**Remote-controlled demolition robot**

**Who needs it and why**
- City works departments and decommissioning agencies break out concrete in buildings where nobody may stand near the work.
- They need a compact tracked machine with outriggers, a slewing body, an arm and a hydraulic breaker, worked by radio.
- They buy by tender and repair in their own depots. Depot fitters must renew worn joints without machining.

**Volume**
- 200 a year.

**Getting in**
- Passes an 850 mm doorway.
- At most 1,850 mm long over the folded outriggers, not counting arm and supply lead.
- At most 1.5 m high with the arm folded.
- At most 1,125 kg with the breaker.
- Drives at 2.5 km/h and climbs 15° loading ramps.
- Can be lifted between floors by crane.

**Work**
- Reaches 3.3 m forward from the slew axis, and 3.8 m above the floor.
- Works all round, with a half turn in 7 s.
- Carries tools up to 200 kg: the 140 kg breaker, and 60 kg more at the chisel's tip at full reach, on level ground.

**Must mate with**
- Site supply: 400 V three-phase, fused at 32 A, through a five-pole IEC 60309 connector of the 63 A size. Motor rating 15 kW.
- Breaker: 25 to 45 L/min; four M16 bolts at 132 x 250 mm; two 20 mm dowels 250 mm apart; ISO 16028 couplings, size 12.5.

**Safety and surroundings**
- Radio control from at least 50 m.
- Emergency stop on the machine and on the remote, each through two channels.
- Every axis holds its load when stopped or without power.
- Dust, spray and falling rubble every day.

**The maker**
- A builder of mobile machinery that cuts, forms, welds, machines, paints and assembles. Its suppliers offer castings, forgings, extrusions, plastics, rubber, hydraulics and electronics.

The designer's answer:

**What the door and the tool ask for**

The doorway sets the width and the tool sets the loads. At full reach the breaker's 140 kg lies about 3.2 m from the slew axis and the extra 60 kg at 3.75 m. With an estimated 205 kg of arm, that makes about 960 kg m, or 9.4 kN m, on the slewing ring. The breaker needs oil, so oil drives every axis and no second kind of drive is needed.

**Outriggers at the ends, not the sides**

The tracks are 771 mm apart over their outer edges. Legs 120 mm wide beside them would make 1,011 mm, which fails the doorway. The four legs therefore hang from cast brackets at the ends of the chassis and fold up by 106°. The front pair splays forward by 15°. Folded, the feet stay inside the tracks' width and the machine is about 1,670 mm long over the outriggers, from the front feet to the rear pivots' bolts.

Each leg has a 63 mm cylinder, which pushes 62 kN at 200 bar on a 75 mm lever. That lifts 7.3 kN even at the sole's far edge, 636 mm out. Lifting the machine takes about 3.2 kN a foot. With the arm over one corner a foot may carry 10 kN at the middle of its sole. Its cylinder then holds 71 kN, or 230 bar, and at the far edge 85 kN, or 272 bar, behind a lock valve rated at 350 bar.

**Three links, so that the arm folds low**

The links are 715, 1,200 and 760 mm long. Two equal links of the same total length would be about 1,340 mm each. Leaning back at 128°, the first would put its elbow at 500 + 1,340 x sin 128° = 1,556 mm, already over the height limit. Ours stands at 1,063 mm, and the shield on arm 2 reaches about 1,290 mm.

Cylinder 2 runs from the main frame to arm 2. Mounted on arm 1, it would leave cylinder 1 to hold the whole 8.3 kN m about the shoulder, against the 8.8 kN m that it has at full reach. From the frame, its push relieves arm 1, and cylinder 1 needs about 3.6 kN m.

**Force at each arm joint**

These figures are for full reach at 200 bar, with estimated link masses.

- Elbow: 6.5 kN m on a 188 mm lever needs 35 kN; the 80 mm bore gives 100 kN.
- Arm 3: 3.1 kN m on 99 mm needs 31 kN; the 63 mm bore gives 62 kN.
- Tool tilt: about 1.2 kN m; cylinder 4 pulls 37 kN, which gives about 5 kN m through two rockers and a push link.

At the 250 bar peak the 80 mm barrel, with its 7.5 mm wall, sees 25 x 80 / 15 = 133 MPa. The 63 mm barrels, with 5 mm, see 158 MPa, and a leg's 171 MPa at 272 bar, against a yield of 355; fatigue at ports and welds is to be worked out before release. Barrels are of S355, honed after the port's boss is welded on. Pistons are of ductile iron.

**Plate arms and pins that cannot rattle**

At 200 machines a year the arms are laser-cut S355, welded and then bored in line. Arm 1 has two 10 mm sides. Arm 2 is a folded 8 mm box 184 mm wide, whose ridged back sheds rubble. Arm 3 has 8 mm sides and 6 mm webs that run from hub to hub.

The main pins are of 42CrMo4, 40 or 35 mm across, in greased bronze bushes with dust seals. At 250 bar cylinder 2 loads a pair of 40 mm bushes to 126 kN / (2 x 40 x 39 mm) = 40 MPa. A plain pin in a plain fork would wear the fork's bores. Here a bolt and cap at each end drive a slit taper sleeve up the pin's cone and lock it, so that wear stays in the bushes, which press out. Legs and guards sweep too close past the pins of the legs' cylinders for such caps, so these pins are plain. Plain bores would wear under them and need machining. Theirs have pressed bushes of 42CrMo4.

**One casting for the upper body**

The main frame sits on the slewing ring and carries the arm's two cheeks, four lifting eyes, 21 pads for units and 12 pillars for covers. As a weldment, each of these would have to be cut, placed and welded. We cast it in steel, with a 12 mm floor, and mill its seats. Pads on the thin floor are hollowed 6 mm from below, so that the floor can feed them as the metal sets.

The rear cover is ductile iron because its weight is wanted there. The electric motor lies across the rear for the same reason. The hood is vacuum-formed ASA, whose tooling suits this volume better than injection moulds.

**Slewing**

The arm and tool have an inertia of about 2,900 kg m² at full reach. Reaching 36°/s in one second takes 2,900 x 0.63 = 1.8 kN m. A 108 N m orbit motor, a 5:1 gearbox and 17 teeth in a 67-tooth ring give 108 x 5 x 3.94 x 0.95 = 2.0 kN m. The brake holds 2.95 kN m. Ten M12 screws on a 304 mm circle hold the ring to the chassis, and the tilting moment adds 4 x 9.4 / (10 x 0.304) = 12 kN to the most loaded one.

**Tracks**

Each sprocket moves its belt 12 x 72 = 864 mm a turn. At 330°/s that is 2.85 km/h. Its 600 N m pulls 4.4 kN, so the pair pulls 8.7 kN; a 15° ramp takes 3.3 kN at the estimated mass. A ram tensions each belt, and an accumulator lets the idler yield when rubble gets in.

**Power, oil and stopping**

An 18 cm³ pump at 2,900 rpm gives 52 L/min, enough for the breaker. Above 150 bar the controller cuts the flow to keep the motor within 15 kW. Motor, pump, valves, ring, travel drives, cooler and switchgear are bought, so a depot can get spares.

Load-holding valves sit on both ports of every arm cylinder, and tracks and slew have spring brakes. A two-channel safety relay cuts the contactor and both valve banks.

**Hoses and wires that follow the arm**

An oil swivel with a slip ring feeds the chassis, so no hose between them limits the slewing; only the supply lead must be kept from winding round the machine. Hoses climb both sides of the arm in clamps and hang in loops at its joints. Steel wings and a cross plate shield them on arm 2. The cross plate's legs are 16 mm wide and pass about 7.5 mm from the breaker's hoses; at 22 mm they would leave only about 1.5 mm, and a hose could chafe through and spray oil. Each leg hose has a bight behind its bracket that pays out as the leg folds.

**Assembly and service**

Laser cutting leaves square edges, which would cut hands and chafe hoses. Every cut edge that either can touch is therefore rounded before folding and welding, to 2 mm on plate and 0.5 mm on sheet up to 4 mm thick; the model draws these edges square. Chassis, legs and arms are welded, bored and painted, and cylinders are pressure-tested on the bench. Tracks, brackets and legs go on first, then ring, main frame and arm, then power unit, tank and cabinet, and covers last. The right hatch opens on the electrical cabinet, the left on the oil gauge. A belly plate gives access to the swivel.

**Check against the brief**

- Doorway 850 mm: met, 771 mm.
- Folded length 1,850 mm: met, about 1,670 mm.
- Folded height 1.5 m: met over the steelwork, about 1.29 m; hose loops to be measured.
- Mass 1,125 kg: missed. The estimate is 1,292 kg with the breaker and without oil, 15% over. Arm 2 and cylinder 3 must be shortened, since the reach has 3.75 - 3.3 = 0.45 m to spare, and castings and plates thinned as far as strength and tipping then allow; whether this saves 1,292 - 1,125 = 167 kg, plus the weight of the oil and of the doublers and hood protection below, is to be worked out.
- Speed 2.5 km/h: met, 2.85 km/h.
- Ramp 15°: missed. The pull suffices, but the folded front legs' knuckles leave about 13.5° of approach. The legs' pivots must sit higher in their brackets, at the cost of some lift, since longer legs would fold out past the tracks; the height is to be worked out for both ends, with room left under the cable holder.
- Crane lifting: four eyes, to be tested.
- Reach 3.3 m forward and 3.8 m up: met, 3.75 and about 4.35 m.
- All-round work, half turn in 7 s: met by calculation, about 6 s.
- Tools to 200 kg: joint forces suffice. We estimate tipping over the rear feet at 80 kg on the chisel, so the rated 60 kg is 75% of that; to be worked out again for the lighter machine with its shorter arm, then tested.
- Supply and 15 kW: met for the motor's rating and the connector. Motor and 24 V supply draw 28 + 24 x 20 / 400 = 29.2 A before the latter's losses, close to the 32 A fuse; the full current, and the soft start against the fuse's curve, are to be worked out.
- Breaker's flow and faces: met, with 52 L/min against 45, M16 bolts at 132 x 250 mm, 20 mm dowels 250 mm apart and couplings of size 12.5.
- Joints renewed without machining: met for the arm, the legs and their cylinders, with pressed bushes. Missed for the guards' pins, which sit in plain bores that can wear; only the rear brackets' are in hinge plates that unbolt. The other bores need pressed bushes too; the chisel can strike the hinges on the front brackets, and how to keep it off them is to be worked out first.
- Radio 50 m: the receiver is rated for 100 m. Its hand-held remote isn't in the model yet; it must be bought to match, with two contacts in its stop button, and the pair tested on site.
- Stops, load holding, dust and spray: to be tested.
- Falling rubble: not shown. What the 4.2 mm ASA hood withstands must be calculated, and the hood thickened or shielded to suit, then tested.

Still open: if the chisel is slewed against rubble, arm 2's fork sees an estimated 200 MPa, and 300 MPa at the brake's torque, against a yield of 355. The fork's sides need doublers that keep this below 355 / 1.5 = 237 MPa with arm 2 shortened. The model below has none of the changes named here and above yet, and all of them hold up its release. Cylinder 1's hoses have only about 5% of length to spare with arm 1 right back. They must be longer, before one tears and sprays oil; their path past the arm's cheek and the cabinet is to be worked out for arm 1's whole swing. Cost is not assessed.

design.py (build123d, millimetres) builds the pieces and their assembly, and ends with product, the parts list, where each made piece names the folder of its shop programs. Its other words: bodies: what moves as one, the first standing still; joins: how the copies of a body hold; joints: a tree, each at 0 in the pose drawn; loops: pins that close a linkage; couples: gears, screws, belts and cables; followers: pushed along until they touch; springs: their two ends; cables: drawn only; order: each copy with the way it comes from, and how far; show: about six seconds of the product at work; digs: goes into the ground; yearly: how many are made in a year; spec: the ratings, loads, sizes and flows of such a product; drives: what moves each axis; tools: tool points with their payload. Part 1 of 6:

FILE: design.py
"""Remote-controlled demolition robot: tracks, four outriggers, a slewing body with its power unit, a three-part arm and a hydraulic breaker."""
import functools
from collections import namedtuple
from contextlib import contextmanager
from math import acos, asin, atan2, ceil, cos, degrees, dist, hypot, pi, radians, sin, sqrt, tan

from build123d import *


# x runs across, y forward, z up from the underside of the tracks. A pair is (y, z) in the frame of its link.

# ---- Pose
LIFT = 185  # the outriggers hold the tracks this far off the floor
SLEW, ARM1_ANGLE, ARM2_ANGLE, ARM3_ANGLE, TILT_ANGLE = -3, 124, -83.5, -98, -32.5
ARM1_RANGE, ARM2_RANGE, ARM3_RANGE, TILT_RANGE, LEG_FOLD = (48, 128), (-128, -8), (-130, -5), (-120, 40), 106

# ---- Fasteners: ISO 261 pitches, ISO 273 clearance holes, heads (across, high)
# M12 and M16 are class 10.9, with class 10 nuts and 300 HV washers; the rest are 8.8. Screws without a lock nut, glands and pistons are set with anaerobic compound, which also seals the thread.
PITCH = {3: 0.5, 4: 0.7, 5: 0.8, 6: 1, 8: 1.25, 10: 1.5, 12: 1.75, 16: 2}
TAP_DRILL = {3: 2.5, 4: 3.3, 5: 4.2, 6: 5, 8: 6.8, 10: 8.5, 12: 10.2, 16: 14}
CLEAR = {3: 3.4, 4: 4.5, 5: 5.5, 6: 6.6, 8: 9, 10: 11, 12: 13.5, 16: 17.5}
HEX_HEAD = {6: (10, 4), 8: (13, 5.3), 10: (16, 6.4), 12: (18, 7.5), 16: (24, 10)}
NUT_H = {6: 5.2, 12: 10.8}  # ISO 4032
CAP_HEAD = {6: (10, 6), 8: (13, 8), 10: (16, 10), 12: (18, 12)}
BUTTON_HEAD = {3: (5.7, 1.65), 4: (7.6, 2.2), 5: (9.5, 2.75), 6: (10.5, 3.3), 8: (14, 4.4)}
WASHER_M8, WASHER_M16, TOOTHED_M6 = (8.4, 16, 1.6), (17, 30, 3), (6.4, 11, 0.7)  # ISO 7089 and DIN 6798: bore, across, thick

# ---- Pivots
BIG_PIN, SMALL_PIN, AXLE, HINGE_PIN = 40, 35, 25, 16
PLAY, PRESS, CLOSE_IN, LEAD_IN = 0.08, 0.06, 0.05, 1  # off the shaft; on the bush; what pressing takes off its bore; chamfer
SEAT = {BIG_PIN: 50, SMALL_PIN: 45, AXLE: 35}  # bores that take the bushes
DUST_SEAL = (3.5, 4)  # in the mouth of each bush: deep, wide
HUB = {BIG_PIN: 76, SMALL_PIN: 68}
SPIGOT = {BIG_PIN: 58, SMALL_PIN: 50}
COLLAR = {BIG_PIN: 72, SMALL_PIN: 64}
PIN_CAP = {BIG_PIN: 54, SMALL_PIN: 48}
TAPER, TAPER_L, PIN_SUNK, SLEEVE_L, SLEEVE_PROUD, SLIT = 12, 20, 2, 18, 0.8, 2  # expanding pins, from the face of the fork
CLIP_FLOAT, CLIP_END = 2.5, 4.5  # a circlip stands off a cast or bent face by this, and the pin ends so far beyond
SHIM = {SMALL_PIN: (35.1, 45, 2), HINGE_PIN: (16.1, 22, 2)}  # DIN 988, chosen on assembly to fill that room
CIRCLIP = {SMALL_PIN: (33, 1.5), HINGE_PIN: (15.2, 1)}  # DIN 471: groove, thickness
BUSH_FLANGE, END_PLAY, WELD_GAP, CAP_T, PIN_THREAD, HINGE_PLAY = 2, 1, 0.4, 6, 23, 0.2
LEG_BUSH = (SMALL_PIN, 41, 16)  # round the pins of the legs' cylinders: bore, outside, long

# ---- Tracks: rubber 180 x 72 x 35
WIDTH, TRACK_W, TRACK_PITCH, TRACK_LINKS, SPROCKET_TEETH = 771, 180, 72, 35, 12
TRACK_X = (WIDTH - TRACK_W) / 2
WHEEL_Y, WHEEL_Z = (TRACK_LINKS - SPROCKET_TEETH) * TRACK_PITCH / 4, 160
WHEEL_R, CARCASS_R, SPROCKET_T, IDLER_HUB = 128, 145, 20, 52
ROLLER_R, ROLLER_YS, ROLLER_WAIST, ROLLER_TREAD, TREAD_EDGE = 55, (-200, 0, 200), 32, (34, 60), 2
ROLLER_Z = WHEEL_Z - WHEEL_R + ROLLER_R
BEAM_W, BEAM_T, BEAM_TOP, BEAM_TAIL, BEAM_FACET = 144, 6, 262, -268, 19  # track frame
YOKE_GAP, YOKE_T, YOKE_H, YOKE_R, YOKE_BACK, YOKE_TIP, BULKHEAD_Y, BULKHEAD_T = 106, 12, 60, 24, 255, WHEEL_Y + 24, 70, 12
SLIDE_SIZE, SLIDE_T, SLIDE_PLAY, IDLER_TRAVEL = (40, 28), 8, 0.8, (-25, 12)  # the idler's slide blocks
RAM_D, RAM_HEAD, RECOIL_Z, RECOIL_THREAD, RECOIL_SIZE = 36, 30, 63, 18, (60, 138)  # the tensioner's ram and head, and the accumulator on it
IDLER_BUSH_L, IDLER_NIPPLE_Z = 22, 24  # the nipple stands clear of the disc and its weld
DRIVE_PILOT, DRIVE_PCD, DRIVE_T = 140, 164, 12  # travel motor's faces
DRIVE_RIB_T, DRIVE_RIB_W, DRIVE_RIB_END = 8, 80, -150  # from the drive plate onto and under the cross beam
DRIVE_RIB_TIPS = {1: [(10, -380), (48, -310, 40)], -1: [(10, -343), (26, -322, 20)]}  # the upper rib passes over the motor, and the lower leaves room for its hoses
IDLER_HOLES, IDLER_HOLE_D, IDLER_HOLE_PCD = 5, 50, 150  # they lighten it
TRACK_COVER_SCREWS, LID_T = [(-250, 205), (20, 205), (235, 205)], 3

# ---- Chassis
TUB_W, TUB_T, TUB_FLOOR, DECK_Z, DECK_T, END_T = 220, 6, 125, 272, 15, 15
CROSS_Y, CROSS_Z, CROSS_SECTION = 130, 185, (100, 80, 5)
HATCH_YS, HATCH_SIZE = (-420, 390), (150, 280)
HATCH_SCREWS = [(x, y) for x in (-90, 90) for y in (-110, 110)]
BELLY_Y, BELLY_SIZE, BELLY_T, BELLY_SCREWS = 140, (110, 280), 6, [(x, y) for x in (-68, 68) for y in (-120, 0, 120)]
GUSSET_YS, GUSSET_SIZE = (-45, 45), (64, 90)
PORT_ROWS, LEG_PORT_X, TRACK_PORTS, TRAVEL_WINDOW = (42, 70), 24, [(48, 15), (48, 42), (48, 70)], (-275, -195, 158, 220)
LOWER_PORTS = {1: [(s * LEG_PORT_X, z) for s in (1, -1) for z in PORT_ROWS],
               -1: [(s * LEG_PORT_X, z) for s in (1, 0, -1) for z in PORT_ROWS] + [(s * x, z) for s in (1, -1) for x, z in TRACK_PORTS]}  # front, rear
LOWER_VALVE_Y, LOWER_VALVE_BOLTS = 385, [(0, -70), (0, 70)]
SLACK_R, SLACK_X, SLACK_YS, SLACK_ZS = 32, 95, (168, 103), (186, 201)  # a bight in each outrigger hose, behind the bracket; it pays out as the leg folds
REAR_HOSE_RUN = [(62, 0), (20, -250), (80, -380)]  # past the swivel, and snaked along the tub

# ---- Outriggers; a leg's pairs are measured from its pivot, outward and up
REAR_Y, FRONT_Y, FRONT_SPLAY = -706, 695, 15
LEG_PIVOT, LEG_ANCHOR, LEG_ROD, GUARD_HINGE = (184, 140), (-50, 120), (478, -212), (-112, 218)
LEG_W, LEG_T, FOOT_T, FOOT_W = 120, 6, 12, 160
FOOT_TOE, TOE_L, TOE_ANGLE, TOE_BEVEL, LEG_TOE, LEG_DRAIN = 636, 52, 60, 24, 608, (546, -290)
RIDGE_START, RIDGE_SLOPE, RIDGE_LENGTH = (254, 24), -35, 410
LEG_EAR, BELLY_SLOPE, BELLY_LENGTH, RIB_T, HINGE_TUBE = 52, -24, 514, 10, 26
TOE_BOSS, TOE_RECESS = (58, 68), (49, 7)  # spigot and collar; both ends of the rod's pin lie in a recess, so that the guard passes over them
HEEL_NIPPLE = 90  # the rod eye's grease nipple is turned toward the opening over the foot's heel
GUARD_W, GUARD_T, GUARD_SLOPE, GUARD_RISE, GUARD_LENGTH = 142, 4, -31, 62, 420
GUARD_RIB_T, GUARD_STOP, GUARD_PEG = 8, 99, (8, 20)
SPRING_WIRE, SPRING_R, SPRING_PITCH, SPRING_TURNS, SPRING_X, SPRING_PRELOAD = 4, 17, 4.6, 6, -35, 12  # 66 N mm a degree
SPRING_LEGS, SPRING_WAYS = (46, 74), (2.5, 50)  # on the bracket, and on the guard's peg, each in its own frame
BRACKET_W, BRACKET_GAP, BRACKET_PAD, THRUST_PAD, BRIDGE = 103, 79, 76, 58, (-130, 156, 197)  # the bridge between the cheeks: its end, underside and top
EAR_SEAM, EAR_ARCH, EAR_NOTCH, EAR_SCREW, EAR_R, EAR_GAP = 300, (256, 62), (18, 333), (46, 329), 19, 1.5  # the rear bracket's bolted hinge plates
BRACKET_BOLTS, BRACKET_DOWELS, DOWEL = [(x, z) for x in (-56, 56) for z in (162, 226)], [(-58, 194), (58, 194)], (20, 40)
PAD_SIZE, HOSE_WINDOW, LUG_R, SET_SCREW_X, SET_SCREW_TIP = (-80, 80, 138, 250), (-34, 34, 160, 230), 33, 43.5, 15.5
TUB_ENDS = (REAR_Y + BRACKET_PAD + END_T, FRONT_Y - BRACKET_PAD - END_T)

# ---- Slew
RING_D, RING_BALLS, RING_H, RING_INNER_PCD, RING_OUTER_PCD, RING_BOLTS = 404, 338, 55, 304, 376, 10
SEAT_H, SEAT_DS, REGISTER_H, REGISTER_PLAY, SPIGOT_RELIEF = 8, (276, 354), 3, 0.05, 14  # each ring is centred by a machined register
RING_Z = DECK_Z + SEAT_H
MODULE, RING_TEETH, PINION_TEETH, PINION_W, PINION_SHAFT, BACKLASH = 4, 67, 17, 46, 50, 0.4
PINION_Y, PINION_Z = -MODULE * (RING_TEETH - PINION_TEETH) / 2, 286
GEARBOX_PILOT, GEARBOX_PCD, GEARBOX_FLANGE, MESH_NIPPLE = 90, 128, 16, (-100, -83)
SAE_PILOT, SAE_BOLTS = 82.55, 106.4  # SAE A two-bolt flange
SWIVEL_D, SWIVEL_PCD, SWIVEL_FLANGE, ROTOR_D, ROTOR_FLATS, ROTOR_H = 90, 116, 7, 70, 60, 130

# ---- Body
BODY_HALF, BODY_REAR, BODY_FRONT, BODY_TOP = 365, -550, 425, 854
REAR_BOW, REAR_CORNER, FRONT_CORNER = 1400, 80, 160
FRAME_BOTTOM, FRAME_PARTING, FRAME_EDGE, FRAME_RIM, FRAME_WALL, PAD_Z, DRAFT = 340, 372, 446, 448, 12, 360, 1.5
FRAME_STEP, BUMPER = (428, 3), 16  # a band round the rim: from where, how far in; the rear wall is so much thicker
DRAINS, DRAIN_D = [(x, y) for x in (-260, 260) for y in (-290, 20, 220)] + [(x, y) for x in (-30, 30) for y in (390, 500)], 8
OIL_DRAIN_D = 84  # under the tank's plug
EYES, EYE_R, EYE_BAR = [(212, -504), (247, 420)], 68, 15  # lifting eyes at the rear, and at the front
EYE_NICHE, NICHE_R, NICHE_TOP = (222, -564), 58, 424  # the rear eyes slew close past the outriggers, so the wall gives way behind them for a shackle
CHEEK_GAP, CHEEK_SPAN, NOSE_HALF, NOSE_END, FLOOR_PAD, BOLT_PAD = 136, 180, 102, 538, 38, 25
PAD_RECESS = (32, 6, 4)  # cast under each pad on the thin floor, so that the floor can feed it: across, deep, corner
HOOD_Z, HOOD_SLOPE, HOOD_T, HOOD_DRAFT, HOOD_EDGE, HOOD_SKIRT = 671, -7.5, 4.2, 3, 70, 20
CROWN_R, CROWN_Y, BAND_HALF, SEAM = 2000, -235, 112, 2
PANEL_T, HOOP_W, HOOP_T, HOOP_TOE, RIM_THREAD, LEAD_HOLE = 2, 30, 8, 320, 18, 35
PANEL_TOP = [(95, 702, 20), (-150, 748, 400), (-320, 756, 300), (-440, 740, 6)]
PANEL_HEM, SCOOP = FRAME_RIM + 6, ((-60, 95), (560, 680))
PANEL_REAR, PANEL_FRONT = ((-440, 730), (-350, 450)), ((140, 650), (180, 450))
COVER_T, COVER_FOOT, STOP_WALL, LOUVRE_DEPTH, LOUVRE_BARS, LOUVRE_BAR, BLIND_WALL = 8, 10, 6, 16, (515, 576, 637), 26, 6
STOP_AT, BEACON_AT, PANEL_HOLE = (-534, 750), (-70, -285), 22.5  # IEC 60947-5-1 hole
NECK_AT, NECK_D, NECK_T, NECK_R, NECK_LEAN, NECK_FLANGE, NECK_BOLT = (152, -548, 713), 34, 3, 62, 20, 8, 30  # cable holder
NECK_FEEDS, NECK_BENDS, NECK_INSIDE = (52, 152, 72, 52), (90, 90, 55), 42  # it rises close behind the hood, and passes over the folded outriggers
LEAD_CLAMP, LEAD_CLAMP_AT, LEAD_CLAMP_SCREW, LEAD_SQUEEZE = (50, 30), 22, 16.5, 0.6  # DIN 3015-1
PLUG_AT, PLUG_LEAN, CONNECTOR_L, LEAD_D = (240, -852, 520), 5, 450, 20
HOOD_HINGE_Y, HOOD_HINGE, HINGE_SCREW = -445, (60, 50, 3), (19, 15)  # across each seam of the hood
NUT_PLATE = (22, 50, 6)  # under each leaf; it spreads the screws' grip over the plastic
CORNER_SCREW, CORNER_LUG = (-422, 716), (10, 30)  # holds a side panel's upper corner on a lug of the rear cover: radius, length
BAND_END, HOSE_NOTCH, STOP_NOTCH = -205, (174, -150, 520), (47, 779)

# ---- Inside the body
MOTOR_AT, MOTOR_FACE, MOTOR_HEIGHT, MOUNT_H, BELL_LENGTH = (-308, 522), -62, 132, 30, 124
IEC_FLANGE, IEC_PCD, IEC_SPIGOT, IEC_HOLE, IEC_SHAFT = 300, 265, 230, 14.5, 38  # IEC 132, FF265
MOTOR_FEET = [(MOTOR_FACE + x, MOTOR_AT[0] + y) for x in (89, 267) for y in (-108, 108)]
TANK_X, TANK_Y, TANK_Z, TANK_T, TANK_PLATE, TANK_FACET = (-330, -130), (-150, 275), (372, 700), 3, 6, 14
TANK_BOLTS = [(x, y) for x in (-310, -150) for y in (TANK_Y[0] - 20, TANK_Y[1] + 20)]
FILTER_AT, FILTER_BOLT, BREATHER_AT, SUCTION_X, SUCTION_D = (-230, -70), 50, (-158, 0), -275, 32
FILLER_THREAD, FILLER_NECK = 42, (48, 24)  # G1 1/4
MANHOLE_AT, MANHOLE_D, MANHOLE_LID, MANHOLE_PCD = (-225, 195), 110, 150, 130
SUCTION_T, SUCTION_RUN = 2, (330, 64, 64)  # the pump draws from the front of the tank, and the filter returns to its rear
BAFFLE_Y, BAFFLE_TOP, BAFFLE_DRAIN = 60, 560, 28
SUCTION_STUB, SUCTION_HOSE_D, TANK_SLIDE = 30, 42, 26
SUCTION_Y = TANK_Y[0] - SUCTION_STUB
GAUGE_AT, PROBE_AT, DRAIN_AT, LEAK_OIL_AT, MOTOR_LEAKS_AT = (135, 640), (-230, 440), (-230, 150), (-218, 640), {"swivel": (-118, 408), "slew": (PINION_Y, 668)}
TANK_THREAD, TANK_BOSS, FILTER_PAD, FILTER_HOLE = 16, (32, 12), 10, 67  # M16 x 1.5 ports
BOX_X, BOX_Y, BOX_Z, BOX_T = (178, 326), (-160, 150), (380, 700), 2
BOX_BOLTS = [(x, y) for x in (230, 295) for y in (-120, 110)]
GEAR = {"Control fuses": (-137, 635, 36, 80, 70), "Main switch": (-85, 635, 60, 70, 95), "Circuit breaker": (-15, 635, 54, 85, 75), "Contactor": (55, 635, 55, 90, 105),
        "Soft starter": (-105, 500, 55, 140, 120), "Power supply": (-35, 500, 62, 125, 115), "Safety relay": (106, 630, 36, 100, 95)}  # y, z, wide, high, deep
BOARD_AT, BOARD_SIZE, BOARD_T, BOARD_HOLES, STANDOFF, STANDOFF_D = (68, 495), (110, 140), 1.6, [(x, y) for x in (-49, 49) for y in (-64, 0, 64)], 8, 4.2
BOARD_PLUGS = {name: (s * 35, 56 - 16 * k) for s, names in ((-1, ("radio", "elbow", "amber lamp", "fan", "grease pump", "temperature", "soft starter", "supply")),
               (1, ("contactor", "safety relay", "valve bank", "lower valves", "pressure", "right lamp", "left lamp"))) for k, name in enumerate(names)}
GLANDS = {"supply": ((297, BOX_Y[0], 672), (0, -1, 0)), "motor": ((297, BOX_Y[0], 627), (0, -1, 0)), "front": ((290, BOX_Y[1], 560), (0, 1, 0)), "roof": ((297, 102, BOX_Z[1]), (0, 0, 1))}
GLAND_D, FRAME_EARTH, SWITCH_SHAFT = 32, (120, -50, PAD_Z - 6), (6, 10)
EARTH_BAR, EARTH_Z, EARTH_SCREWS, DOOR_EARTH = 12, 405, (-64, 40), (60, 412)
EARTH_WAYS = {name: -47 + 14 * k for k, name in enumerate(("supply", "motor", "0 V", "power supply", "soft starter", "door"))}
SIDE_LIP, END_LIP, DRIP_EDGE, CLINCH_D = 22, 18, 11.5, 5.4  # the gasket's seat runs all round the doorway
SIDE_SCREWS, LIP_SCREW_YS, LIP_SCREW_IN = [(y, z) for y in (-148, 138) for z in (405, 495, 585, 675)], (-55, 45), 10
DOOR_SCREWS = SIDE_SCREWS + [(y, z) for y in LIP_SCREW_YS for z in (BOX_Z[0] + LIP_SCREW_IN, BOX_Z[1] - LIP_SCREW_IN)]
GASKET_T, GASKET_FITTED, FOAM_T, FOAM_FITTED = 2, 1.7, 3, 2
RADIO_SCREWS = [(240, -90), (240, -10)]
VALVE_X, VALVE_Y, VALVE_TOP, VALVE_BOLTS, FITTING = (127, 185), (290, 380), 645, [(205, 272), (280, 290), (268, 350)], 20
VALVE_REAR = {"swivel feed": (140, 388), "swivel return": (164, 388), "three foot": (140, 420), "tool return": (164, 420), "three rod": (140, 448), "slew left": (140, 535),
              "slew right": (164, 535), "one foot": (140, 590), "one rod": (140, 625), "sense": (164, 562), "return": (164, 592), "pump": (164, 627)}  # ports (x, z)
VALVE_UP = {"four foot": (140, 305), "two rod": (140, 335), "tool feed": (164, 305), "two foot": (140, 365), "four rod": (164, 345)}  # ports (x, y)
COOLER_AT, COOLER_BOLTS = (-195, -462), [(-80, 72), (80, 72)]
COOLER_PORTS, SENSOR_AT = (70, -35), (230, 335)
FAN_Z, FAN_SCREWS = 565, [(-88, -88), (88, 88), (-88, 88), (88, -88)]
GREASER_AT, GREASER_BOLTS = (130, -468), [(-50, 0), (50, 0)]
COVER_FEET = [(-45, -518), (45, -518), (-335, -425), (335, -425)]
HOOP_FOOT, PANEL_FOOT, FRONT_FEET = (334, CROWN_Y), (346, 168), [(346, 222), (160, 406)]
HOOD_SCREW_XS, BAND_SCREW_X, STAY_AT, STAY_T = (135, 205), 85, (240, 110), 8
PANEL_SCREWS, LAMP_AT = [(CROWN_Y, 690), (CROWN_Y, 490)], (158, 545)
STOP_PLATE_BOLTS = [(-75, 0), (75, 0)]

# ---- Arm
SHOULDER, CYL1_FOOT, CYL2_FOOT = (300, 500), (105, 485), (480, 485)  # on the main frame
ARM1_END, ARM1_EAR, ARM1_R, ARM1_EAR_R, ARM1_W, ARM1_T = (715, 0), (752, 94), 56, 45, 124, 10
ARM2_END, ARM2_LUG, CYL3_FOOT, ARM2_W, ARM2_T = (1200, 30), (215, -55), (430, -65), 184, 8
ARM2_RIDGE, ARM2_ROOF, ARM2_PITCH, ARM2_FLOOR = 156, (85, 1065), 30, 22
FORK_R, FORK_BELLY, FORK_FILLET = 52, (1075, 160, 200), 12  # the front fork is deepest where it leaves the box, and meets the roof's end in a radius
ARM3_END, ARM3_EAR, CYL4_FOOT, ROCKER_PIVOT, ARM3_W, ARM3_T = (760, 0), (175, -85), (-15, 150), (650, 0), 108, 8
ROCKER, PUSH_LINK, HOLDER_PIN, LINK_T, WEB_T = 210, 185, (0, 120), 20, 6
HOLDER_GAP, HOLDER_SPAN, HOLDER_T, SMALL_GAP, BOSS_H, LEG_BOSS_H = 120, 208, 12, 68, 12, 20
ADAPTER_AT, ADAPTER_T, BREAKER_AXIS, BREAKER_FLANGE, BREAKER_LENGTH, TOOL_LENGTH = 130, 14, 80, 26, 650, 1014
BREAKER_BOLTS = [(x, BREAKER_AXIS + z) for x in (-66, 66) for z in (-125, 125)]
BREAKER_DOWELS, ADAPTER_WINDOW = [(0, BREAKER_AXIS + z) for z in (-125, 125)], (-55, 55, BREAKER_AXIS - 5, BREAKER_AXIS + 90)
ARM1_WEB, ARM3_WEB, LINK_BUSH_FLANGE, CHISEL_D, COUPLING_L = 47, 38, 5.5, 50, 84
ARM3_WEB_END = round(sqrt((HUB[BIG_PIN] / 2) ** 2 - (ARM3_WEB - WEB_T / 2) ** 2), 1)  # arm 3's webs lie on its end hubs this far from their pins
GREASE_GUN_HOLE = 20
KNEE_R, KNEE_SEAL = 36, (53, 2)  # a counterbore in each push link holds an O-ring against the rod eye's bush
GREASE_GROOVES, GREASE_GROOVE_DEPTH, GREASE_HOLE = (2, 4), 0.8, 3  # inside and outside a link bush
ELBOW_STOP, STOP_FACE, LUG_XS = ARM2_RANGE[1] + 0.5, (55, 100), (62, 45)  # inside arm 2
ELBOW_SWITCH = (50, 45)  # sees arm 1 before the stop does; the controller then halts cylinders 1 and 2 that way
CLAMP_YS, CLAMP_SCREW_ZS, CLAMP_REACH = (320, 625), (36, 76), 57
CLAMP_HOLES, ARM1_CLAMP_Y = [(32, -39), (32, 0), (16, 43), (42, 43)], 450
LOOP_X, LOOP_CORNERS = 100, [(335, 440), (335, 545), (300, 700)]  # the grease line and the lead of the elbow's switch
CROSS_PLATE_AT, CROSS_PLATE_LEAN, CROSS_PLATE_SIZE, CROSS_PLATE_T, SHIELD_T = (752, 156), 40, (345, 88), 6, 4
WING_YS, WING_TOP, WING_REACH, GABLE_YS, HOSE_EAR = (920, 1210), 125, 62, (92, 1012), 152
ROOF_SCREW = (50, 1040)  # blanks off a tapped hole for an accessory, each side of arm 2's ridge
CROSS_PLATE_SCREWS, WING_SCREWS = [(703, 60), (721, 45)], [(940, 62), (1040, 62)]

# ---- Cylinders
Size = namedtuple("Size", "bore rod tube gland_thread piston_thread pin stub cap")
BIG_CYL, SMALL_CYL = Size(80, 45, 95, 84, 30, BIG_PIN, 40, 30), Size(63, 40, 73, 66, 27, SMALL_PIN, 36, 28)
FINE_PITCH, EYE_SEAT, STUB, CAP_SPIGOT, WELD_BEVEL, ROOT_FACE = 1.5, 6, 10, 5, 30, 1
PISTON_L, GLAND_L, GLAND_HEAD, GLAND_THREAD, O_RING_Z, OVERRUN = 40, 44, 8, 16, -27, 2
O_RING_GROOVE, BACK_UP_T = (2.5, 4.2), 1.4  # deep, and wide for the O-ring; a back-up ring lies beside it, toward the air
PISTON_SEAL, ROD_SEAL, WIPER = (7, 18, 34), (5, -14, -6), (4, 0, 5)  # grooves: deep, from, to
WIPER_MOUTH, O_RING_CORD, PISTON_O_RING, PISTON_LOCK = 2, 3, (1.2, 4), (7, 8)  # the ring's room in piston and rod: deep in each, long; the set screw: where, how long
PISTON_LEAD_IN = (2, 20)  # for its O-ring, ISO 3601-2, edges rounded: long, degrees
ROD_COLLAR = 3  # reaches past the lead-in, and keeps the O-ring on its seat
ROD_COLLAR_Z = PISTON_L - ROD_COLLAR
PISTON_THREAD = ROD_COLLAR_Z - PISTON_O_RING[1]
PORT_THREAD, PORT_DEPTH, PORT_DRILLED, PORT_FACE, PORT_FROM_BACK = 14, 11, 18, 20, 11  # M14 x 1.5 with the spot face of ISO 9974-1; the foot's port lies in the cap
PORT_SEAT, PORT_D, SPOT_DEPTH, SPANNER_HOLE = 22, 6, 1.7, 5  # the rod's port is a boss, welded on this seat
VALVE_NECK = 4  # it lifts a valve's block over the cap's weld bead
BONDED_SEAL, BANJO_HEAD, BANJO_THREAD, VALVE_H, ELBOW_H = (14.1, 18.7, 1.5), (19, 4), 9, 30, 13
PORT_OUTLET, VALVE_OUTLET, LOCK_OUTLET = (28, 0, ELBOW_H / 2), (0, -30, 17), (37, 0, 17)
PILOT_D, PORT_PILOT, LOCK_PILOT, VALVE_PILOTS = 5, (18, 19.5, 4.5), (15, 19, 12), [(20, -23, 10), (20, -23, 24)]
PORT_TURNS = {"one": (180, 0), "two": (0, 0), "three": (0, 180), "four": (0, 40), "leg": (0, 48)}  # of cap and barrel, about the cylinder's axis
FOOT_VALVE_TURN = {"one": 0, "two": 180, "three": 0, "four": 90, "leg": 180}
WORKING_BAR, PEAK_BAR = 200, 250
GUARD1_W, GUARD1_FLARE, GUARD1_YS, GUARD1_SKIRT = 94, 1.5, (-480, -4), 22  # it starts between arm 1's ears, and widens over the barrel
GUARD1_BLOCK, GUARD1_SCREWS = 15, [(x, y) for x in (-22, 22) for y in (-24, -66)]
GUARD4_CLAMPS, GUARD4_T, CLAMP_BAND, CLAMP_BOSS, CLAMP_EAR, CLAMP_EAR_BACK = (85, 225), 3, (25, 2.5), 13, 17, 4
GUARD1_TOP = HUB[BIG_PIN] / 2 + GUARD1_BLOCK + SHIELD_T


# ================================================================ Geometry helpers

LOW, HIGH = (Align.CENTER, Align.CENTER, Align.MIN), (Align.CENTER, Align.CENTER, Align.MAX)
PX, NX, PY, NY, PZ, NZ = (1, 0, 0), (-1, 0, 0), (0, 1, 0), (0, -1, 0), (0, 0, 1), (0, 0, -1)
SIDES = (1, -1)


def turned(point, angle, start=(0, 0)):
    """A pair turned by angle and carried to start."""
    c, s = cos(radians(angle)), sin(radians(angle))
    return start[0] + point[0] * c - point[1] * s, start[1] + point[0] * s + point[1] * c


def heading(a, b):
    return degrees(atan2(b[1] - a[1], b[0] - a[0]))


def circle_of(diameter, count, first=0):
    return [turned((diameter / 2, 0), first + 360 * k / count) for k in range(count)]


def spot(point, way=PZ):
    """A place whose z points along way."""
    return Plane(point, x_dir=PY if abs(Vector(way).X) > 0.9 else Vector(PX).project_to_plane(Plane((0, 0, 0), z_dir=way)), z_dir=way).location


def link(pair, angle=0):
    """The frame of a link that is pinned at pair."""
    return Pos(0, *pair) * Rot(angle, 0, 0)


def outline(*corners):
    """A flat face through corners (u, v), or (u, v, radius) where they are rounded."""
    points, runs = [Vector(*c[:2]) for c in corners], []
    for k, corner in enumerate(corners):
        here = points[k]
        back, on = (points[k - 1] - here).normalized(), (points[(k + 1) % len(points)] - here).normalized()
        if len(corner) == 2:
            runs.append([here])
            continue
        half = acos(back.dot(on)) / 2
        leg, sag = corner[2] / tan(half), corner[2] / sin(half) - corner[2]
        runs.append([here + back * leg, here + (back + on).normalized() * sag, here + on * leg])
    return closed(runs)


def around(*circles):
    """A flat face drawn taut, anticlockwise, round circles (u, v, radius) and points (u, v); a negative radius is a hollow."""
    circles = [(*c, 0)[:3] for c in circles]
    ways = [heading(a, b) - degrees(asin((b[2] - a[2]) / dist(a[:2], b[:2]))) for a, b in zip(circles, circles[1:] + circles[:1])]
    runs = []
    for k, (u, v, r) in enumerate(circles):
        sweep = (ways[k] - ways[k - 1]) % 360 - 360 * (r < 0)
        runs.append([Vector(*turned((0, -r), ways[k - 1] + sweep * part, (u, v))) for part in ((0, 0.5, 1) if r else (0,))])
    return closed(runs)


def closed(runs):
    """The face inside corner points and three-point arcs, joined by straight lines."""
    edges = []
    for run, following in zip(runs, runs[1:] + runs[:1]):
        if len(run) == 3:
            edges.append(Edge.make_three_point_arc(*run))
        if (run[-1] - following[0]).length > 1e-5:
            edges.append(Edge.make_line(run[-1], following[0]))
    face = Face(Wire(edges))
    return face if face.normal_at().Z > 0 else -face


def strip(path, thickness, radius):
    """The section of a bent sheet. One face follows path, and the metal lies to its left; a corner (u, v, r) has its own inside radius."""
    ways = [heading(a, b) for a, b in zip(path, path[1:])]
    near, far = [path[0]], [turned((0, thickness), ways[0], path[0])]
    for corner, before, after in zip(path[1:], ways, ways[1:]):
        bend, r = (after - before + 180) % 360 - 180, (*corner, radius)[2]
        near.append((*corner[:2], r + thickness * (bend > 0)))
        far.append((*turned((0, thickness / cos(radians(bend / 2))), before + bend / 2, corner), r + thickness * (bend < 0)))
    return outline(*near, path[-1], turned((0, thickness), ways[-1], path[-1]), *far[::-1])


def channel(width, top, bottom, thickness, radius, facet=0):
    """The section of a channel that is open below; facet breaks its shoulders at 45 degrees."""
    shoulder = [(width / 2, top - facet), (width / 2 - facet, top)] if facet else [(width / 2, top)]
    half = [(width / 2, bottom), *shoulder]
    return strip(half + [(-u, v) for u, v in half[::-1]], thickness, radius)


def mirrored(*half):
    """The corners of an outline that is symmetric about u = 0."""
    return [*half, *[(-c[0], *c[1:]) for c in half[::-1] if c[0]]]


def across(face, x0, x1, mode=Mode.ADD, at=Location()):
    """Extrudes a side view (y, z) from x0 to x1."""
    return extrude(at * (Plane.YZ.offset(x0) * face), x1 - x0, mode=mode)


def along(face, y0, y1, mode=Mode.ADD, at=Location()):
    """Extrudes a cross-section (x, z) from y0 to y1."""
    return extrude(at * (Plane.XZ.offset(-y1) * face), y1 - y0, mode=mode)


def upward(face, z0, z1, mode=Mode.ADD, taper=0):
    """Extrudes a plan (x, y) from z0 to z1."""
    return extrude(Plane.XY.offset(z0) * face, z1 - z0, taper=taper, mode=mode)


def spun(*profile, mode=Mode.ADD, at=Location()):
    """Revolves a profile (radius, z) about z."""
    return revolve(at * (Plane.XZ * outline(*profile)), Axis.Z.located(at), mode=mode)


def oblong(u0, u1, v0, v1, radius=0):
    return outline(*[(u, v, radius) if radius else (u, v) for u, v in ((u0, v0), (u1, v0), (u1, v1), (u0, v1))])


def block(xs, ys, zs, radius=0, mode=Mode.ADD):
    return upward(oblong(*xs, *ys, radius), *zs, mode=mode)


def hexagon(flats):
    return outline(*circle_of(flats / cos(radians(30)), 6))


def studs(places, diameter, height):
    """Round bosses that stand on places."""
    with Locations(*places):
        Cylinder(diameter / 2, height, align=LOW)


def holes(places, diameter, depth):
    """Holes that go down from places."""
    with Locations(*places):
        Cylinder(diameter / 2, depth, align=HIGH, mode=Mode.SUBTRACT)


def blind_holes(places, diameter, depth):
    """They end in the drill's point."""
    for place in places:
        spun((0, 0), (diameter / 2, 0), (diameter / 2, -depth), (0, -depth - 0.3 * diameter), mode=Mode.SUBTRACT, at=place)


def cross_holes(pairs, diameter, length=800):
    """Holes right through, along x."""
    holes([spot((length / 2, *pair), PX) for pair in pairs], diameter, length)


def tapped(places, size, depth):
    """Blind threads, with the tap drill's hole three pitches deeper."""
    core, floor = TAP_DRILL[size] / 2, -depth - 3 * PITCH[size]
    for place in places:
        spun((0, 0), (size / 2, 0), (size / 2, -depth), (core, -depth), (core, floor), (0, floor - 0.6 * core), mode=Mode.SUBTRACT, at=place)


def sleeve(bore, outside, z0, z1, edge=LEAD_IN):
    """The profile of a plain ring with all four edges chamfered."""
    a, b = bore / 2, outside / 2
    return (a, z0 + edge), (a + edge, z0), (b - edge, z0), (b, z0 + edge), (b, z1 - edge), (b - edge, z1), (a + edge, z1), (a, z1 - edge)


def gear_face(teeth, tip, root, thinner):
    """Involute teeth, 20 degrees, the first on +x."""
    pitch = MODULE * teeth / 2
    base = pitch * cos(radians(20))
    involute = lambda r: tan(acos(min(base / r, 1))) - acos(min(base / r, 1))
    half = lambda r: degrees((pi * MODULE / 2 - thinner) / (2 * pitch) + involute(pitch) - involute(r))
    foot, runs = max(root, base), []
    for k in range(teeth):
        point = lambda r, side: Vector(*turned((r, 0), 360 * k / teeth + side * half(r)))
        rising, falling = ([[point(root, side)]] * (root < base) + [[point(r, side) for r in (foot, pitch, tip)]] for side in (-1, 1))
        runs += rising + [run[::-1] for run in falling[::-1]]
    return closed(runs)


# ================================================================ Pins, bushes, hubs and bosses

def taper_radius(d, depth):
    """Of an expanding pin's cone, so deep inside the face of its fork."""
    return (d - PLAY) / 2 - (TAPER_L - depth) * tan(radians(TAPER))


def make_pin(d, span):
    """An expanding pin. At each end a bolt and cap drive a slit sleeve up its cone, which locks it in the fork, so that only the bushes turn on it."""
    half = [(0, span / 2 - PIN_SUNK), *[(taper_radius(d, depth), span / 2 - depth) for depth in (PIN_SUNK, TAPER_L)]]
    with BuildPart() as pin:
        spun(*[(r, -z) for r, z in half], *half[::-1])
        tapped([spot((0, 0, s * half[0][1]), (0, 0, s)) for s in SIDES], 12, PIN_THREAD)
    return pin.part


def make_taper_sleeve(d, slit=True):
    """The fork's face lies on z = 0; the sleeve stands proud of it, so that it can be drawn up further."""
    ends = (SLEEVE_PROUD - SLEEVE_L, SLEEVE_PROUD)
    with BuildPart() as ring:
        spun(*[(d / 2, z) for z in ends], *[(taper_radius(d, -z), z) for z in ends[::-1]])
        if slit:
            block((-SLIT / 2, SLIT / 2), (0, d), ends, mode=Mode.SUBTRACT)
    return ring.part


def make_clip_pin(d, span):
    """A pin with a low head and a DIN 471 groove, where a guard passes close by."""
    r, (groove, clip) = (d - PLAY) / 2, CIRCLIP[d]
    edge, end = -span - CLIP_FLOAT, -span - CLIP_FLOAT - CLIP_END
    with BuildPart() as pin:
        spun((0, end), (r - 1, end), (r, end + 1), (r, edge - clip - 0.1), (groove / 2, edge - clip - 0.1), (groove / 2, edge), (r, edge),
             (r, -2), (r - 0.5, -2), (r - 0.5, 0), (d / 2 + 4, 0), (d / 2 + 4, 3), (d / 2 + 3, 4), (0, 4))
    return pin.part


def make_flush_pin():
    """Lies flush in the outrigger bracket, where the leg sweeps over it; a set screw enters its groove."""
    r, groove = (SMALL_PIN - PLAY) / 2, SET_SCREW_X - BRACKET_W / 2
    with BuildPart() as pin:
        spun((0, -BRACKET_W), (r - 1, -BRACKET_W), (r, 2 - BRACKET_W), (r, groove - 3.2), (SET_SCREW_TIP, groove - 3.2), (SET_SCREW_TIP, groove + 3.2), (r, groove + 3.2), (r, -1), (r - 1, 0), (0, 0))
    return pin.part


def make_cap(d):
    """Bridges from the bolt's head to the taper sleeve; it is of hard plate, and stays flat under the bolt's preload."""
    with BuildPart() as cap:
        Cylinder(PIN_CAP[d] / 2, CAP_T, align=LOW)
        Hole(CLEAR[12] / 2)
    return cap.part


def make_bush(d, length, flange=BUSH_FLANGE):
    """Its flange stands on z = 0, takes the thrust, and is counterbored for a dust seal."""
    a, b, housing, floor = (d + CLOSE_IN) / 2, (SEAT[d] + PRESS) / 2, d / 2 + DUST_SEAL[0], flange - DUST_SEAL[1] - 0.2
    with BuildPart() as bush:
        spun((a, 0.5 - length), (a + 0.5, -length), (b - 0.6, -length), (b, 2 - length), (b, 0), (SEAT[d] / 2 + 5, 0), (SEAT[d] / 2 + 5, flange), (housing, flange), (housing, floor),
             (a + 0.5, floor), (a, floor - 0.5))
    return bush.part


def make_link_bush():
    """Grease from the push link's nipple runs round its outside, and through two holes to a groove round the pin."""
    radii = (SMALL_PIN + CLOSE_IN) / 2, (SEAT[SMALL_PIN] + PRESS) / 2
    with BuildPart() as bush:
        add(make_bush(SMALL_PIN, LINK_T, LINK_BUSH_FLANGE))
        with BuildSketch(Plane.XZ):
            for r, wide in zip(radii, GREASE_GROOVES):
                with Locations((r, -LINK_T / 2)):
                    Rectangle(2 * GREASE_GROOVE_DEPTH, wide)
        revolve(axis=Axis.Z, mode=Mode.SUBTRACT)
        cross_holes([(0, -LINK_T / 2)], GREASE_HOLE)
    return bush.part


def make_plain_bush(bore, outside, length, cross=0):
    """Pressed in flush with z = 0, round a pin that has no taper sleeves; cross is a hole right through its middle, for a set screw."""
    with BuildPart() as bush:
        spun(*sleeve(bore + CLOSE_IN, outside + PRESS, -length, 0, 0.5))
        if cross:
            holes([spot((0, outside, -length / 2), PY)], cross, 2 * outside)
    return bush.part


def nipple_place(d, turn):
    return Rot(0, 0, turn) * spot((0, -HUB[d] / 2, 0), NY)


def hub_face(gap):
    """From the middle of a fork to the face of the hub that turns in it."""
    return (gap - END_PLAY) / 2 - BUSH_FLANGE


def make_hub(d, gap, nipple=0):
    """A tube for two bushes, with a grease nipple between them, that fills a fork's gap."""
    with BuildPart() as hub:
        spun(*sleeve(SEAT[d], HUB[d], -hub_face(gap), hub_face(gap)))
        holes([nipple_place(d, nipple)], 6, HUB[d] / 2)
    return hub.part


def make_boss(d, collar, spigot):
    """Welded into a plate, and bored in line with its partner; the collar stands on z = 0."""
    a, b, c = d / 2, SPIGOT[d] / 2, COLLAR[d] / 2
    with BuildPart() as boss:
        spun((a, 1 - spigot), (a + 1, -spigot), (b - 1, -spigot), (b, 1 - spigot), (b, 0), (c, 0), (c, collar - 2), (c - 2, collar), (a + 1, collar), (a, collar - 1))
    return boss.part


def make_toe_boss():
    """Welded into a leg from inside; the head or the circlip of the rod's pin lies in its recess."""
    a, b, c, recess, floor = LEG_BUSH[1] / 2, TOE_BOSS[0] / 2, TOE_BOSS[1] / 2, TOE_RECESS[0] / 2, TOE_RECESS[1] - LEG_T
    with BuildPart() as boss:
        spun((a, floor + 0.5), (a + 0.5, floor), (recess, floor), (recess, -LEG_T), (b - 1, -LEG_T), (b, 1 - LEG_T), (b, 0), (c, 0), (c, LEG_BOSS_H - 2), (c - 2, LEG_BOSS_H),
             (a + 1, LEG_BOSS_H), (a, LEG_BOSS_H - 1))
    return boss.part


# ================================================================ Cylinders; z runs from the foot's pin to the rod's

def tilt_knee(tilt):
    """Where cylinder 4, the rockers and the push link meet, on arm 3."""
    pin = turned(HOLDER_PIN, tilt, ARM3_END)
    span = dist(ROCKER_PIVOT, pin)
    return turned((ROCKER, 0), heading(ROCKER_PIVOT, pin) + degrees(acos((ROCKER**2 + span**2 - PUSH_LINK**2) / (2 * ROCKER * span))), ROCKER_PIVOT)


# Each cylinder: its size, its foot's pin, its rod's pin at an angle of the axis that it works, that axis's range, and the angle as drawn
Ram = namedtuple("Ram", "size foot eye limits drawn")
CYLINDERS = {
    "one": Ram(BIG_CYL, CYL1_FOOT, lambda angle: turned(ARM1_EAR, angle, SHOULDER), ARM1_RANGE, ARM1_ANGLE),
    "two": Ram(BIG_CYL, CYL2_FOOT, lambda angle, arm1=ARM1_ANGLE: turned(ARM2_LUG, arm1 + angle, turned(ARM1_END, arm1, SHOULDER)), ARM2_RANGE, ARM2_ANGLE),
    "three": Ram(SMALL_CYL, CYL3_FOOT, lambda angle: turned(ARM3_EAR, angle, ARM2_END), ARM3_RANGE, ARM3_ANGLE),
    "four": Ram(SMALL_CYL, CYL4_FOOT, tilt_knee, TILT_RANGE, TILT_ANGLE),
    "leg": Ram(SMALL_CYL, LEG_ANCHOR, lambda angle: turned(LEG_ROD, angle), (0, LEG_FOLD), 0),
}


def centres(which, *angles):
    """The distance between a cylinder's pins."""
    return dist(CYLINDERS[which].foot, CYLINDERS[which].eye(*angles))


def extremes(which):
    return sorted(centres(which, angle) for angle in CYLINDERS[which].limits)


def stroke(which, *angles):
    """How far a rod has run out from where it is drawn."""
    return round(centres(which, *angles) - centres(which, CYLINDERS[which].drawn), 1)


def eye_seat(size):
    """From a pin to the flat on which its eye is welded."""
    return HUB[size.pin] / 2 - EYE_SEAT


def barrel_start(size):
    return eye_seat(size) + STUB + size.cap


def foot_overrun(which):
    """An outrigger's piston bottoms where the leg is folded, before the guard's tail meets the bracket."""
    return 0 if which == "leg" else OVERRUN


def barrel_length(which):
    shortest, longest = extremes(which)
    return CAP_SPIGOT + foot_overrun(which) + PISTON_L + round(longest - shortest) + OVERRUN + GLAND_L


def rod_length(which):
    size = CYLINDERS[which].size
    return round(extremes(which)[0]) - foot_overrun(which) - barrel_start(size) - CAP_SPIGOT - eye_seat(size)


def port_seat(size, z, way):
    """A spot face on a barrel or its cap; its x points along the barrel."""
    return Plane(Vector(way) * (size.tube / 2 - SPOT_DEPTH) + Vector(0, 0, z), x_dir=PZ, z_dir=way).location


def foot_port(size):
    return port_seat(size, PORT_FROM_BACK - size.cap, PY)


def rod_port(which):
    return port_seat(CYLINDERS[which].size, barrel_length(which) - GLAND_L + 6, PX)


def oil_way(size):
    """From the cap's inner face to the bottom of its port: where it starts."""
    port = foot_port(size).position
    return Pos(0, port.Y - PORT_DEPTH - PORT_D / 2 - 0.5, CAP_SPIGOT), CAP_SPIGOT - port.Z


def make_eye(size, gap, nipple=0):
    """The neck of a cap or rod is friction-welded to its flat, over the whole face."""
    with BuildPart() as eye:
        add(make_hub(size.pin, gap, nipple))
        along(oblong(-gap, gap, -gap, gap), eye_seat(size), HUB[size.pin], Mode.SUBTRACT)
    return eye.part

def weld_groove(size):
    """Half the width of the V between cap and barrel. It goes down to the cap's spigot, which backs a full-penetration weld."""
    return round(((size.tube - size.bore) / 2 - ROOT_FACE) * tan(radians(WELD_BEVEL)), 1)


def make_cylinder_cap(size):
    """It holds the foot's port, so that nothing stands near its seam."""
    stub, spigot, rim = size.stub / 2, size.bore / 2 - 0.2, size.tube / 2
    with BuildPart() as cap:
        spun((0, -STUB - size.cap), (stub, -STUB - size.cap), (stub, -size.cap - 2), (stub + 2, -size.cap), (rim - 0.8, -size.cap), (rim, 0.8 - size.cap), (rim, -weld_groove(size)),
             (size.bore / 2 + ROOT_FACE, 0), (spigot, 0), (spigot, CAP_SPIGOT - 1), (spigot - 1, CAP_SPIGOT), (0, CAP_SPIGOT))
        holes([foot_port(size) * Pos(0, 0, SPOT_DEPTH + 1)], PORT_FACE, SPOT_DEPTH + 1)
        blind_holes([foot_port(size)], PORT_THREAD - FINE_PITCH, PORT_DRILLED)
        holes([foot_port(size)], PORT_THREAD, PORT_DEPTH)
        mouth, depth = oil_way(size)
        blind_holes([mouth], PORT_D, depth)
    return cap.part


def make_barrel(which):
    size, top = CYLINDERS[which].size, barrel_length(which)
    a, b, thread = size.bore / 2, size.tube / 2, size.gland_thread / 2
    with BuildPart() as barrel:
        spun((a, 0), (a + ROOT_FACE, 0), (b, weld_groove(size)), (b, top - 1), (b - 1, top), (thread + 0.3, top), (thread, top - 0.3), (thread, top - GLAND_THREAD - 3), (thread - 0.8, top - GLAND_THREAD - 3), (a, top - GLAND_THREAD - 6))
        holes([rod_port(which) * Pos(0, 0, SPOT_DEPTH)], PORT_SEAT, SPOT_DEPTH)
        holes([rod_port(which)], PORT_D, 10)
    return barrel.part


def make_piston_rod(which):
    size, top = CYLINDERS[which].size, rod_length(which)
    r, thread, stub = size.rod / 2, size.piston_thread / 2, size.stub / 2
    groove, collar = thread - PISTON_O_RING[0], thread + PISTON_O_RING[0] - PLAY / 2
    with BuildPart() as rod:
        spun((0, 2), (thread - 1.2, 2), (thread, 3.2), (thread, PISTON_THREAD), (groove, PISTON_THREAD), (groove, ROD_COLLAR_Z), (collar, ROD_COLLAR_Z), (collar, PISTON_L),
             (r - 1.5, PISTON_L), (r, PISTON_L + 5), (r, top - STUB - r + stub), (stub, top - STUB), (stub, top), (0, top))
    return rod.part


def make_piston(size):
    a, b, groove = size.piston_thread / 2, size.bore / 2 - 0.15, size.bore / 2 - PISTON_SEAL[0]
    neck = PISTON_SEAL[1] - (PISTON_L - PISTON_SEAL[2])  # the lands on both sides of the seal are alike
    seat = a + PISTON_O_RING[0]
    mouth = seat + PISTON_LEAD_IN[0] * tan(radians(PISTON_LEAD_IN[1]))
    with BuildPart() as piston:
        spun((a, 0), (b - 9, 0), (b - 8, 1), (b - 8, neck), (b - 1, neck), (b, neck + 2), (b, PISTON_SEAL[1]), (groove, PISTON_SEAL[1]), (groove, PISTON_SEAL[2]), (b, PISTON_SEAL[2]),
             (b, PISTON_L - 1), (b - 1, PISTON_L), (mouth, PISTON_L), (seat, PISTON_L - PISTON_LEAD_IN[0]), (seat, PISTON_THREAD), (a, PISTON_THREAD))
        holes([spot((0, b, PISTON_LOCK[0]), PY)], 6, b)
        blind_holes([spot((s * (size.bore + size.piston_thread - 16) / 4, 0, 0), NZ) for s in SIDES], SPANNER_HOLE, 6)
    return piston.part


def make_gland(size):
    """Its wiper lies in a closed groove, ISO 6195 type A."""
    a, b, thread, rim = size.rod / 2 + 0.05, size.bore / 2 - 0.05, size.gland_thread / 2, size.tube / 2
    ring, (depth, z0, z1), (lip, w0, w1) = size.bore / 2 - O_RING_GROOVE[0], ROD_SEAL, WIPER
    oil_side, air_side = O_RING_Z - O_RING_GROOVE[1] / 2, O_RING_Z + O_RING_GROOVE[1] / 2 + BACK_UP_T
    with BuildPart() as gland:
        spun((a, 1 - GLAND_L), (a + 1, -GLAND_L), (b - 4, -GLAND_L), (b - 4, 10 - GLAND_L), (b - 0.7, 10 - GLAND_L), (b, 12 - GLAND_L),
             (b, oil_side), (ring, oil_side), (ring, air_side), (b, air_side), (b, -GLAND_THREAD), (thread, thread - b - GLAND_THREAD),
             (thread, -3), (thread - 1.2, -3), (thread - 1.2, 0), (rim, 0), (rim, GLAND_HEAD - 1), (rim - 1, GLAND_HEAD), (size.rod / 2 + WIPER_MOUTH, GLAND_HEAD),
             (size.rod / 2 + WIPER_MOUTH, w1), (size.rod / 2 + lip, w1), (size.rod / 2 + lip, w0), (a, w0), (a, z1), (size.rod / 2 + depth, z1), (size.rod / 2 + depth, z0), (a, z0))
        blind_holes([Pos(s * (rim - 6), 0, GLAND_HEAD) for s in SIDES], SPANNER_HOLE, 4)
    return gland.part


# ================================================================ Chassis and tracks

DECK_UNDER = DECK_Z - DECK_T
BEAM_GAP, DRIVE_BACK = BEAM_W - 2 * BEAM_T, TRACK_X - BEAM_W / 2 - DRIVE_T
DRIVE_BOLTS = circle_of(DRIVE_PCD, 6, 30)
ROLLER_PLUG, IDLER_NIPPLE, LEG_NIPPLE = spot((0, -ROLLER_WAIST, 0), NY), spot((0, -IDLER_HUB / 2, IDLER_NIPPLE_Z), NY), spot((0, 0, -44.5), NZ)


def make_chassis_tub():
    half = TUB_W / 2
    with BuildPart() as tub:
        along(strip([(-half, DECK_UNDER), (-half, TUB_FLOOR), (half, TUB_FLOOR), (half, DECK_UNDER)], TUB_T, 14), *TUB_ENDS)
        cross_holes([(CROSS_Y, CROSS_Z + 5)], 44)  # hose ways
        across(oblong(*TRAVEL_WINDOW, 20), -half, half, Mode.SUBTRACT)
        holes([spot((x, LOWER_VALVE_Y + y, TUB_FLOOR), NZ) for x, y in LOWER_VALVE_BOLTS], CLEAR[10], TUB_T)
        with BuildSketch(Plane.XY.offset(TUB_FLOOR)), Locations((0, BELLY_Y)):  # a spanner's way to the swivel and the valve block
            RectangleRounded(*BELLY_SIZE, 40)
        extrude(amount=TUB_T, mode=Mode.SUBTRACT)
        holes([spot((x, BELLY_Y + y, TUB_FLOOR), NZ) for x, y in BELLY_SCREWS], 8, TUB_T)
    return tub.part


def make_deck():
    with BuildPart() as deck:
        with BuildSketch():
            add(oblong(-TUB_W / 2 - 8, TUB_W / 2 + 8, *TUB_ENDS))
            Circle(RING_BALLS / 2 + 16)
            Circle(SWIVEL_D / 2 + 0.5, mode=Mode.SUBTRACT)
            with Locations(*[(0, y) for y in HATCH_YS]):
                RectangleRounded(*HATCH_SIZE, 30, mode=Mode.SUBTRACT)
        extrude(amount=-DECK_T)
        holes([Pos(*p) for p in circle_of(RING_INNER_PCD, RING_BOLTS)], 12, DECK_T)
        holes([Pos(*p) for p in circle_of(SWIVEL_PCD, 4, 45)] + [Pos(x, y + at) for at in HATCH_YS for x, y in HATCH_SCREWS], 8, DECK_T)
    return deck.part


def make_ring_seat(blank=0):
    """Welded on the deck, then faced; its rim centres the slewing ring. blank: its thickness as cut."""
    with BuildPart() as seat:
        Cylinder(SEAT_DS[1] / 2, blank or SEAT_H + REGISTER_H, align=LOW)
        Hole(SEAT_DS[0] / 2)
        with Locations(*circle_of(RING_INNER_PCD, RING_BOLTS)):
            Hole(CLEAR[12] / 2)
        if not blank:
            holes([Pos(0, 0, SEAT_H + REGISTER_H)], RING_BALLS - 1 + 2 * REGISTER_PLAY, REGISTER_H)
    return seat.part


def make_deck_gusset():
    """Props the deck where the ring overhangs the tub."""
    wide, high = GUSSET_SIZE
    with BuildPart() as gusset:
        along(outline((8, 0), (0, -8), (0, -high), (10, -high), (wide, -10), (wide, 0)), -RIB_T / 2, RIB_T / 2)
    return gusset.part


def make_hatch(opening, screws, thickness):
    with BuildPart() as hatch:
        with BuildSketch():
            RectangleRounded(opening[0] + 60, opening[1] + 24, 16)
            with Locations(*screws):
                Circle(CLEAR[8] / 2, mode=Mode.SUBTRACT)
        extrude(amount=thickness)
    return hatch.part


def make_end_plate():
    with BuildPart() as plate:
        along(oblong(-TUB_W / 2 - 8, TUB_W / 2 + 8, TUB_FLOOR - 8, DECK_Z - 6, 10), -END_T / 2, END_T / 2)
        along(oblong(*HOSE_WINDOW, 12), -END_T, END_T, Mode.SUBTRACT)
        holes([spot((x, END_T / 2, z), PY) for x, z in BRACKET_BOLTS], CLEAR[16], END_T)
        holes([spot((x, END_T / 2, z), PY) for x, z in BRACKET_DOWELS], DOWEL[0], END_T)
    return plate.part


def make_cross_beam():
    wide, high, wall = CROSS_SECTION
    with BuildPart() as beam:
        with BuildSketch(Plane.YZ):
            RectangleRounded(wide, high, 2 * wall)
            RectangleRounded(wide - 2 * wall, high - 2 * wall, wall, mode=Mode.SUBTRACT)
        extrude(amount=TRACK_X - (BEAM_W + TUB_W) / 2)
    return beam.part


def make_track_frame():
    nose, half, high = WHEEL_Y + 50, SLIDE_SIZE[0] / 2, (SLIDE_SIZE[1] + SLIDE_PLAY) / 2
    with BuildPart() as frame:
        along(channel(BEAM_W, BEAM_TOP, ROLLER_Z - 25, BEAM_T, 14, BEAM_FACET), BEAM_TAIL, nose)
        across(outline((BEAM_TAIL, 110), (-235, ROLLER_Z - 25), (250, ROLLER_Z - 25), (nose, WHEEL_Z - 36, 12), (nose, WHEEL_Z + 36, 12), (300, BEAM_TOP - 34), (300, 300), (BEAM_TAIL, 300)), -100, 100, Mode.INTERSECT)
        across(Pos(WHEEL_Y, WHEEL_Z) * oblong(IDLER_TRAVEL[0] - half, IDLER_TRAVEL[1] + half, -high, high, 3), -100, 100, Mode.SUBTRACT)
        cross_holes([(y, ROLLER_Z) for y in ROLLER_YS], CLEAR[12])
        cross_holes([(CROSS_Y, CROSS_Z)], 56)
        cross_holes(TRACK_COVER_SCREWS, 6)
    return frame.part


def make_drive_plate():
    with BuildPart() as plate:
        across(around((-WHEEL_Y, WHEEL_Z, 102), (-200, 125, 10), (-200, 229, 10)), -DRIVE_T / 2, DRIVE_T / 2)
        cross_holes([(-WHEEL_Y, WHEEL_Z)], DRIVE_PILOT + WELD_GAP)
        cross_holes([turned(p, 0, (-WHEEL_Y, WHEEL_Z)) for p in DRIVE_BOLTS], CLEAR[10])
    return plate.part


def make_drive_rib(up):
    """Two ribs make a channel of the drive plate, and tie it to the cross beam; x runs inboard from the plate."""
    tip, beam = DRIVE_RIB_TIPS[up], -CROSS_Y - CROSS_SECTION[0] / 2
    with BuildPart() as rib:
        upward(outline((0, tip[0][1]), *tip, (DRIVE_RIB_W, beam, 20), (DRIVE_RIB_W, DRIVE_RIB_END, 6), (0, DRIVE_RIB_END, 6)), -DRIVE_RIB_T / 2, DRIVE_RIB_T / 2)
    return rib.part


def make_bulkhead():
    half, top = BEAM_GAP / 2, BEAM_TOP - BEAM_T
    with BuildPart() as plate:
        along(outline(*mirrored((half, WHEEL_Z - 32), (half, top - BEAM_FACET - 3), (half - BEAM_FACET - 3, top))), -BULKHEAD_T, 0)
        holes([spot((0, 0, WHEEL_Z), PY)], CLEAR[12], BULKHEAD_T)
    return plate.part


def make_track_cover():
    with BuildPart() as cover:
        across(outline((-460, 172, 12), (250, 172, 12), (275, 262, 12), (-460, 262, 12)), -LID_T / 2, LID_T / 2)
        cross_holes(TRACK_COVER_SCREWS, CLEAR[6])
    return cover.part


def make_sprocket():
    step, runs = 360 / SPROCKET_TEETH, []
    for k in range(SPROCKET_TEETH):
        point = lambda r, angle: Vector(*turned((r, 0), k * step + angle))
        runs += [[point(WHEEL_R + 15, -2.5)], [point(WHEEL_R + 15, 2.5)], [point(WHEEL_R, angle) for angle in (7.5, step / 2, step - 7.5)]]
    with BuildPart() as sprocket:
        upward(closed(runs), -SPROCKET_T / 2, SPROCKET_T / 2)
        Hole((DRIVE_PILOT + WELD_GAP) / 2)
        with Locations(*DRIVE_BOLTS):
            Hole(CLEAR[10] / 2)
    return sprocket.part


def make_idler_hub():
    with BuildPart() as hub:
        spun(*sleeve(SEAT[AXLE], IDLER_HUB, -hub_face(YOKE_GAP), hub_face(YOKE_GAP)))
        holes([IDLER_NIPPLE], 6, IDLER_HUB / 2)
    return hub.part


def make_idler_slide():
    with BuildPart() as slide:
        with BuildSketch():
            RectangleRounded(*SLIDE_SIZE, 4)
            Circle(CLEAR[12] / 2, mode=Mode.SUBTRACT)
        extrude(amount=SLIDE_T)
    return slide.part


def make_idler():
    with BuildPart() as idler:
        Cylinder(WHEEL_R, SPROCKET_T)
        Hole((IDLER_HUB + WELD_GAP) / 2)
        with PolarLocations(IDLER_HOLE_PCD / 2, IDLER_HOLES):
            Hole(IDLER_HOLE_D / 2)
    return idler.part
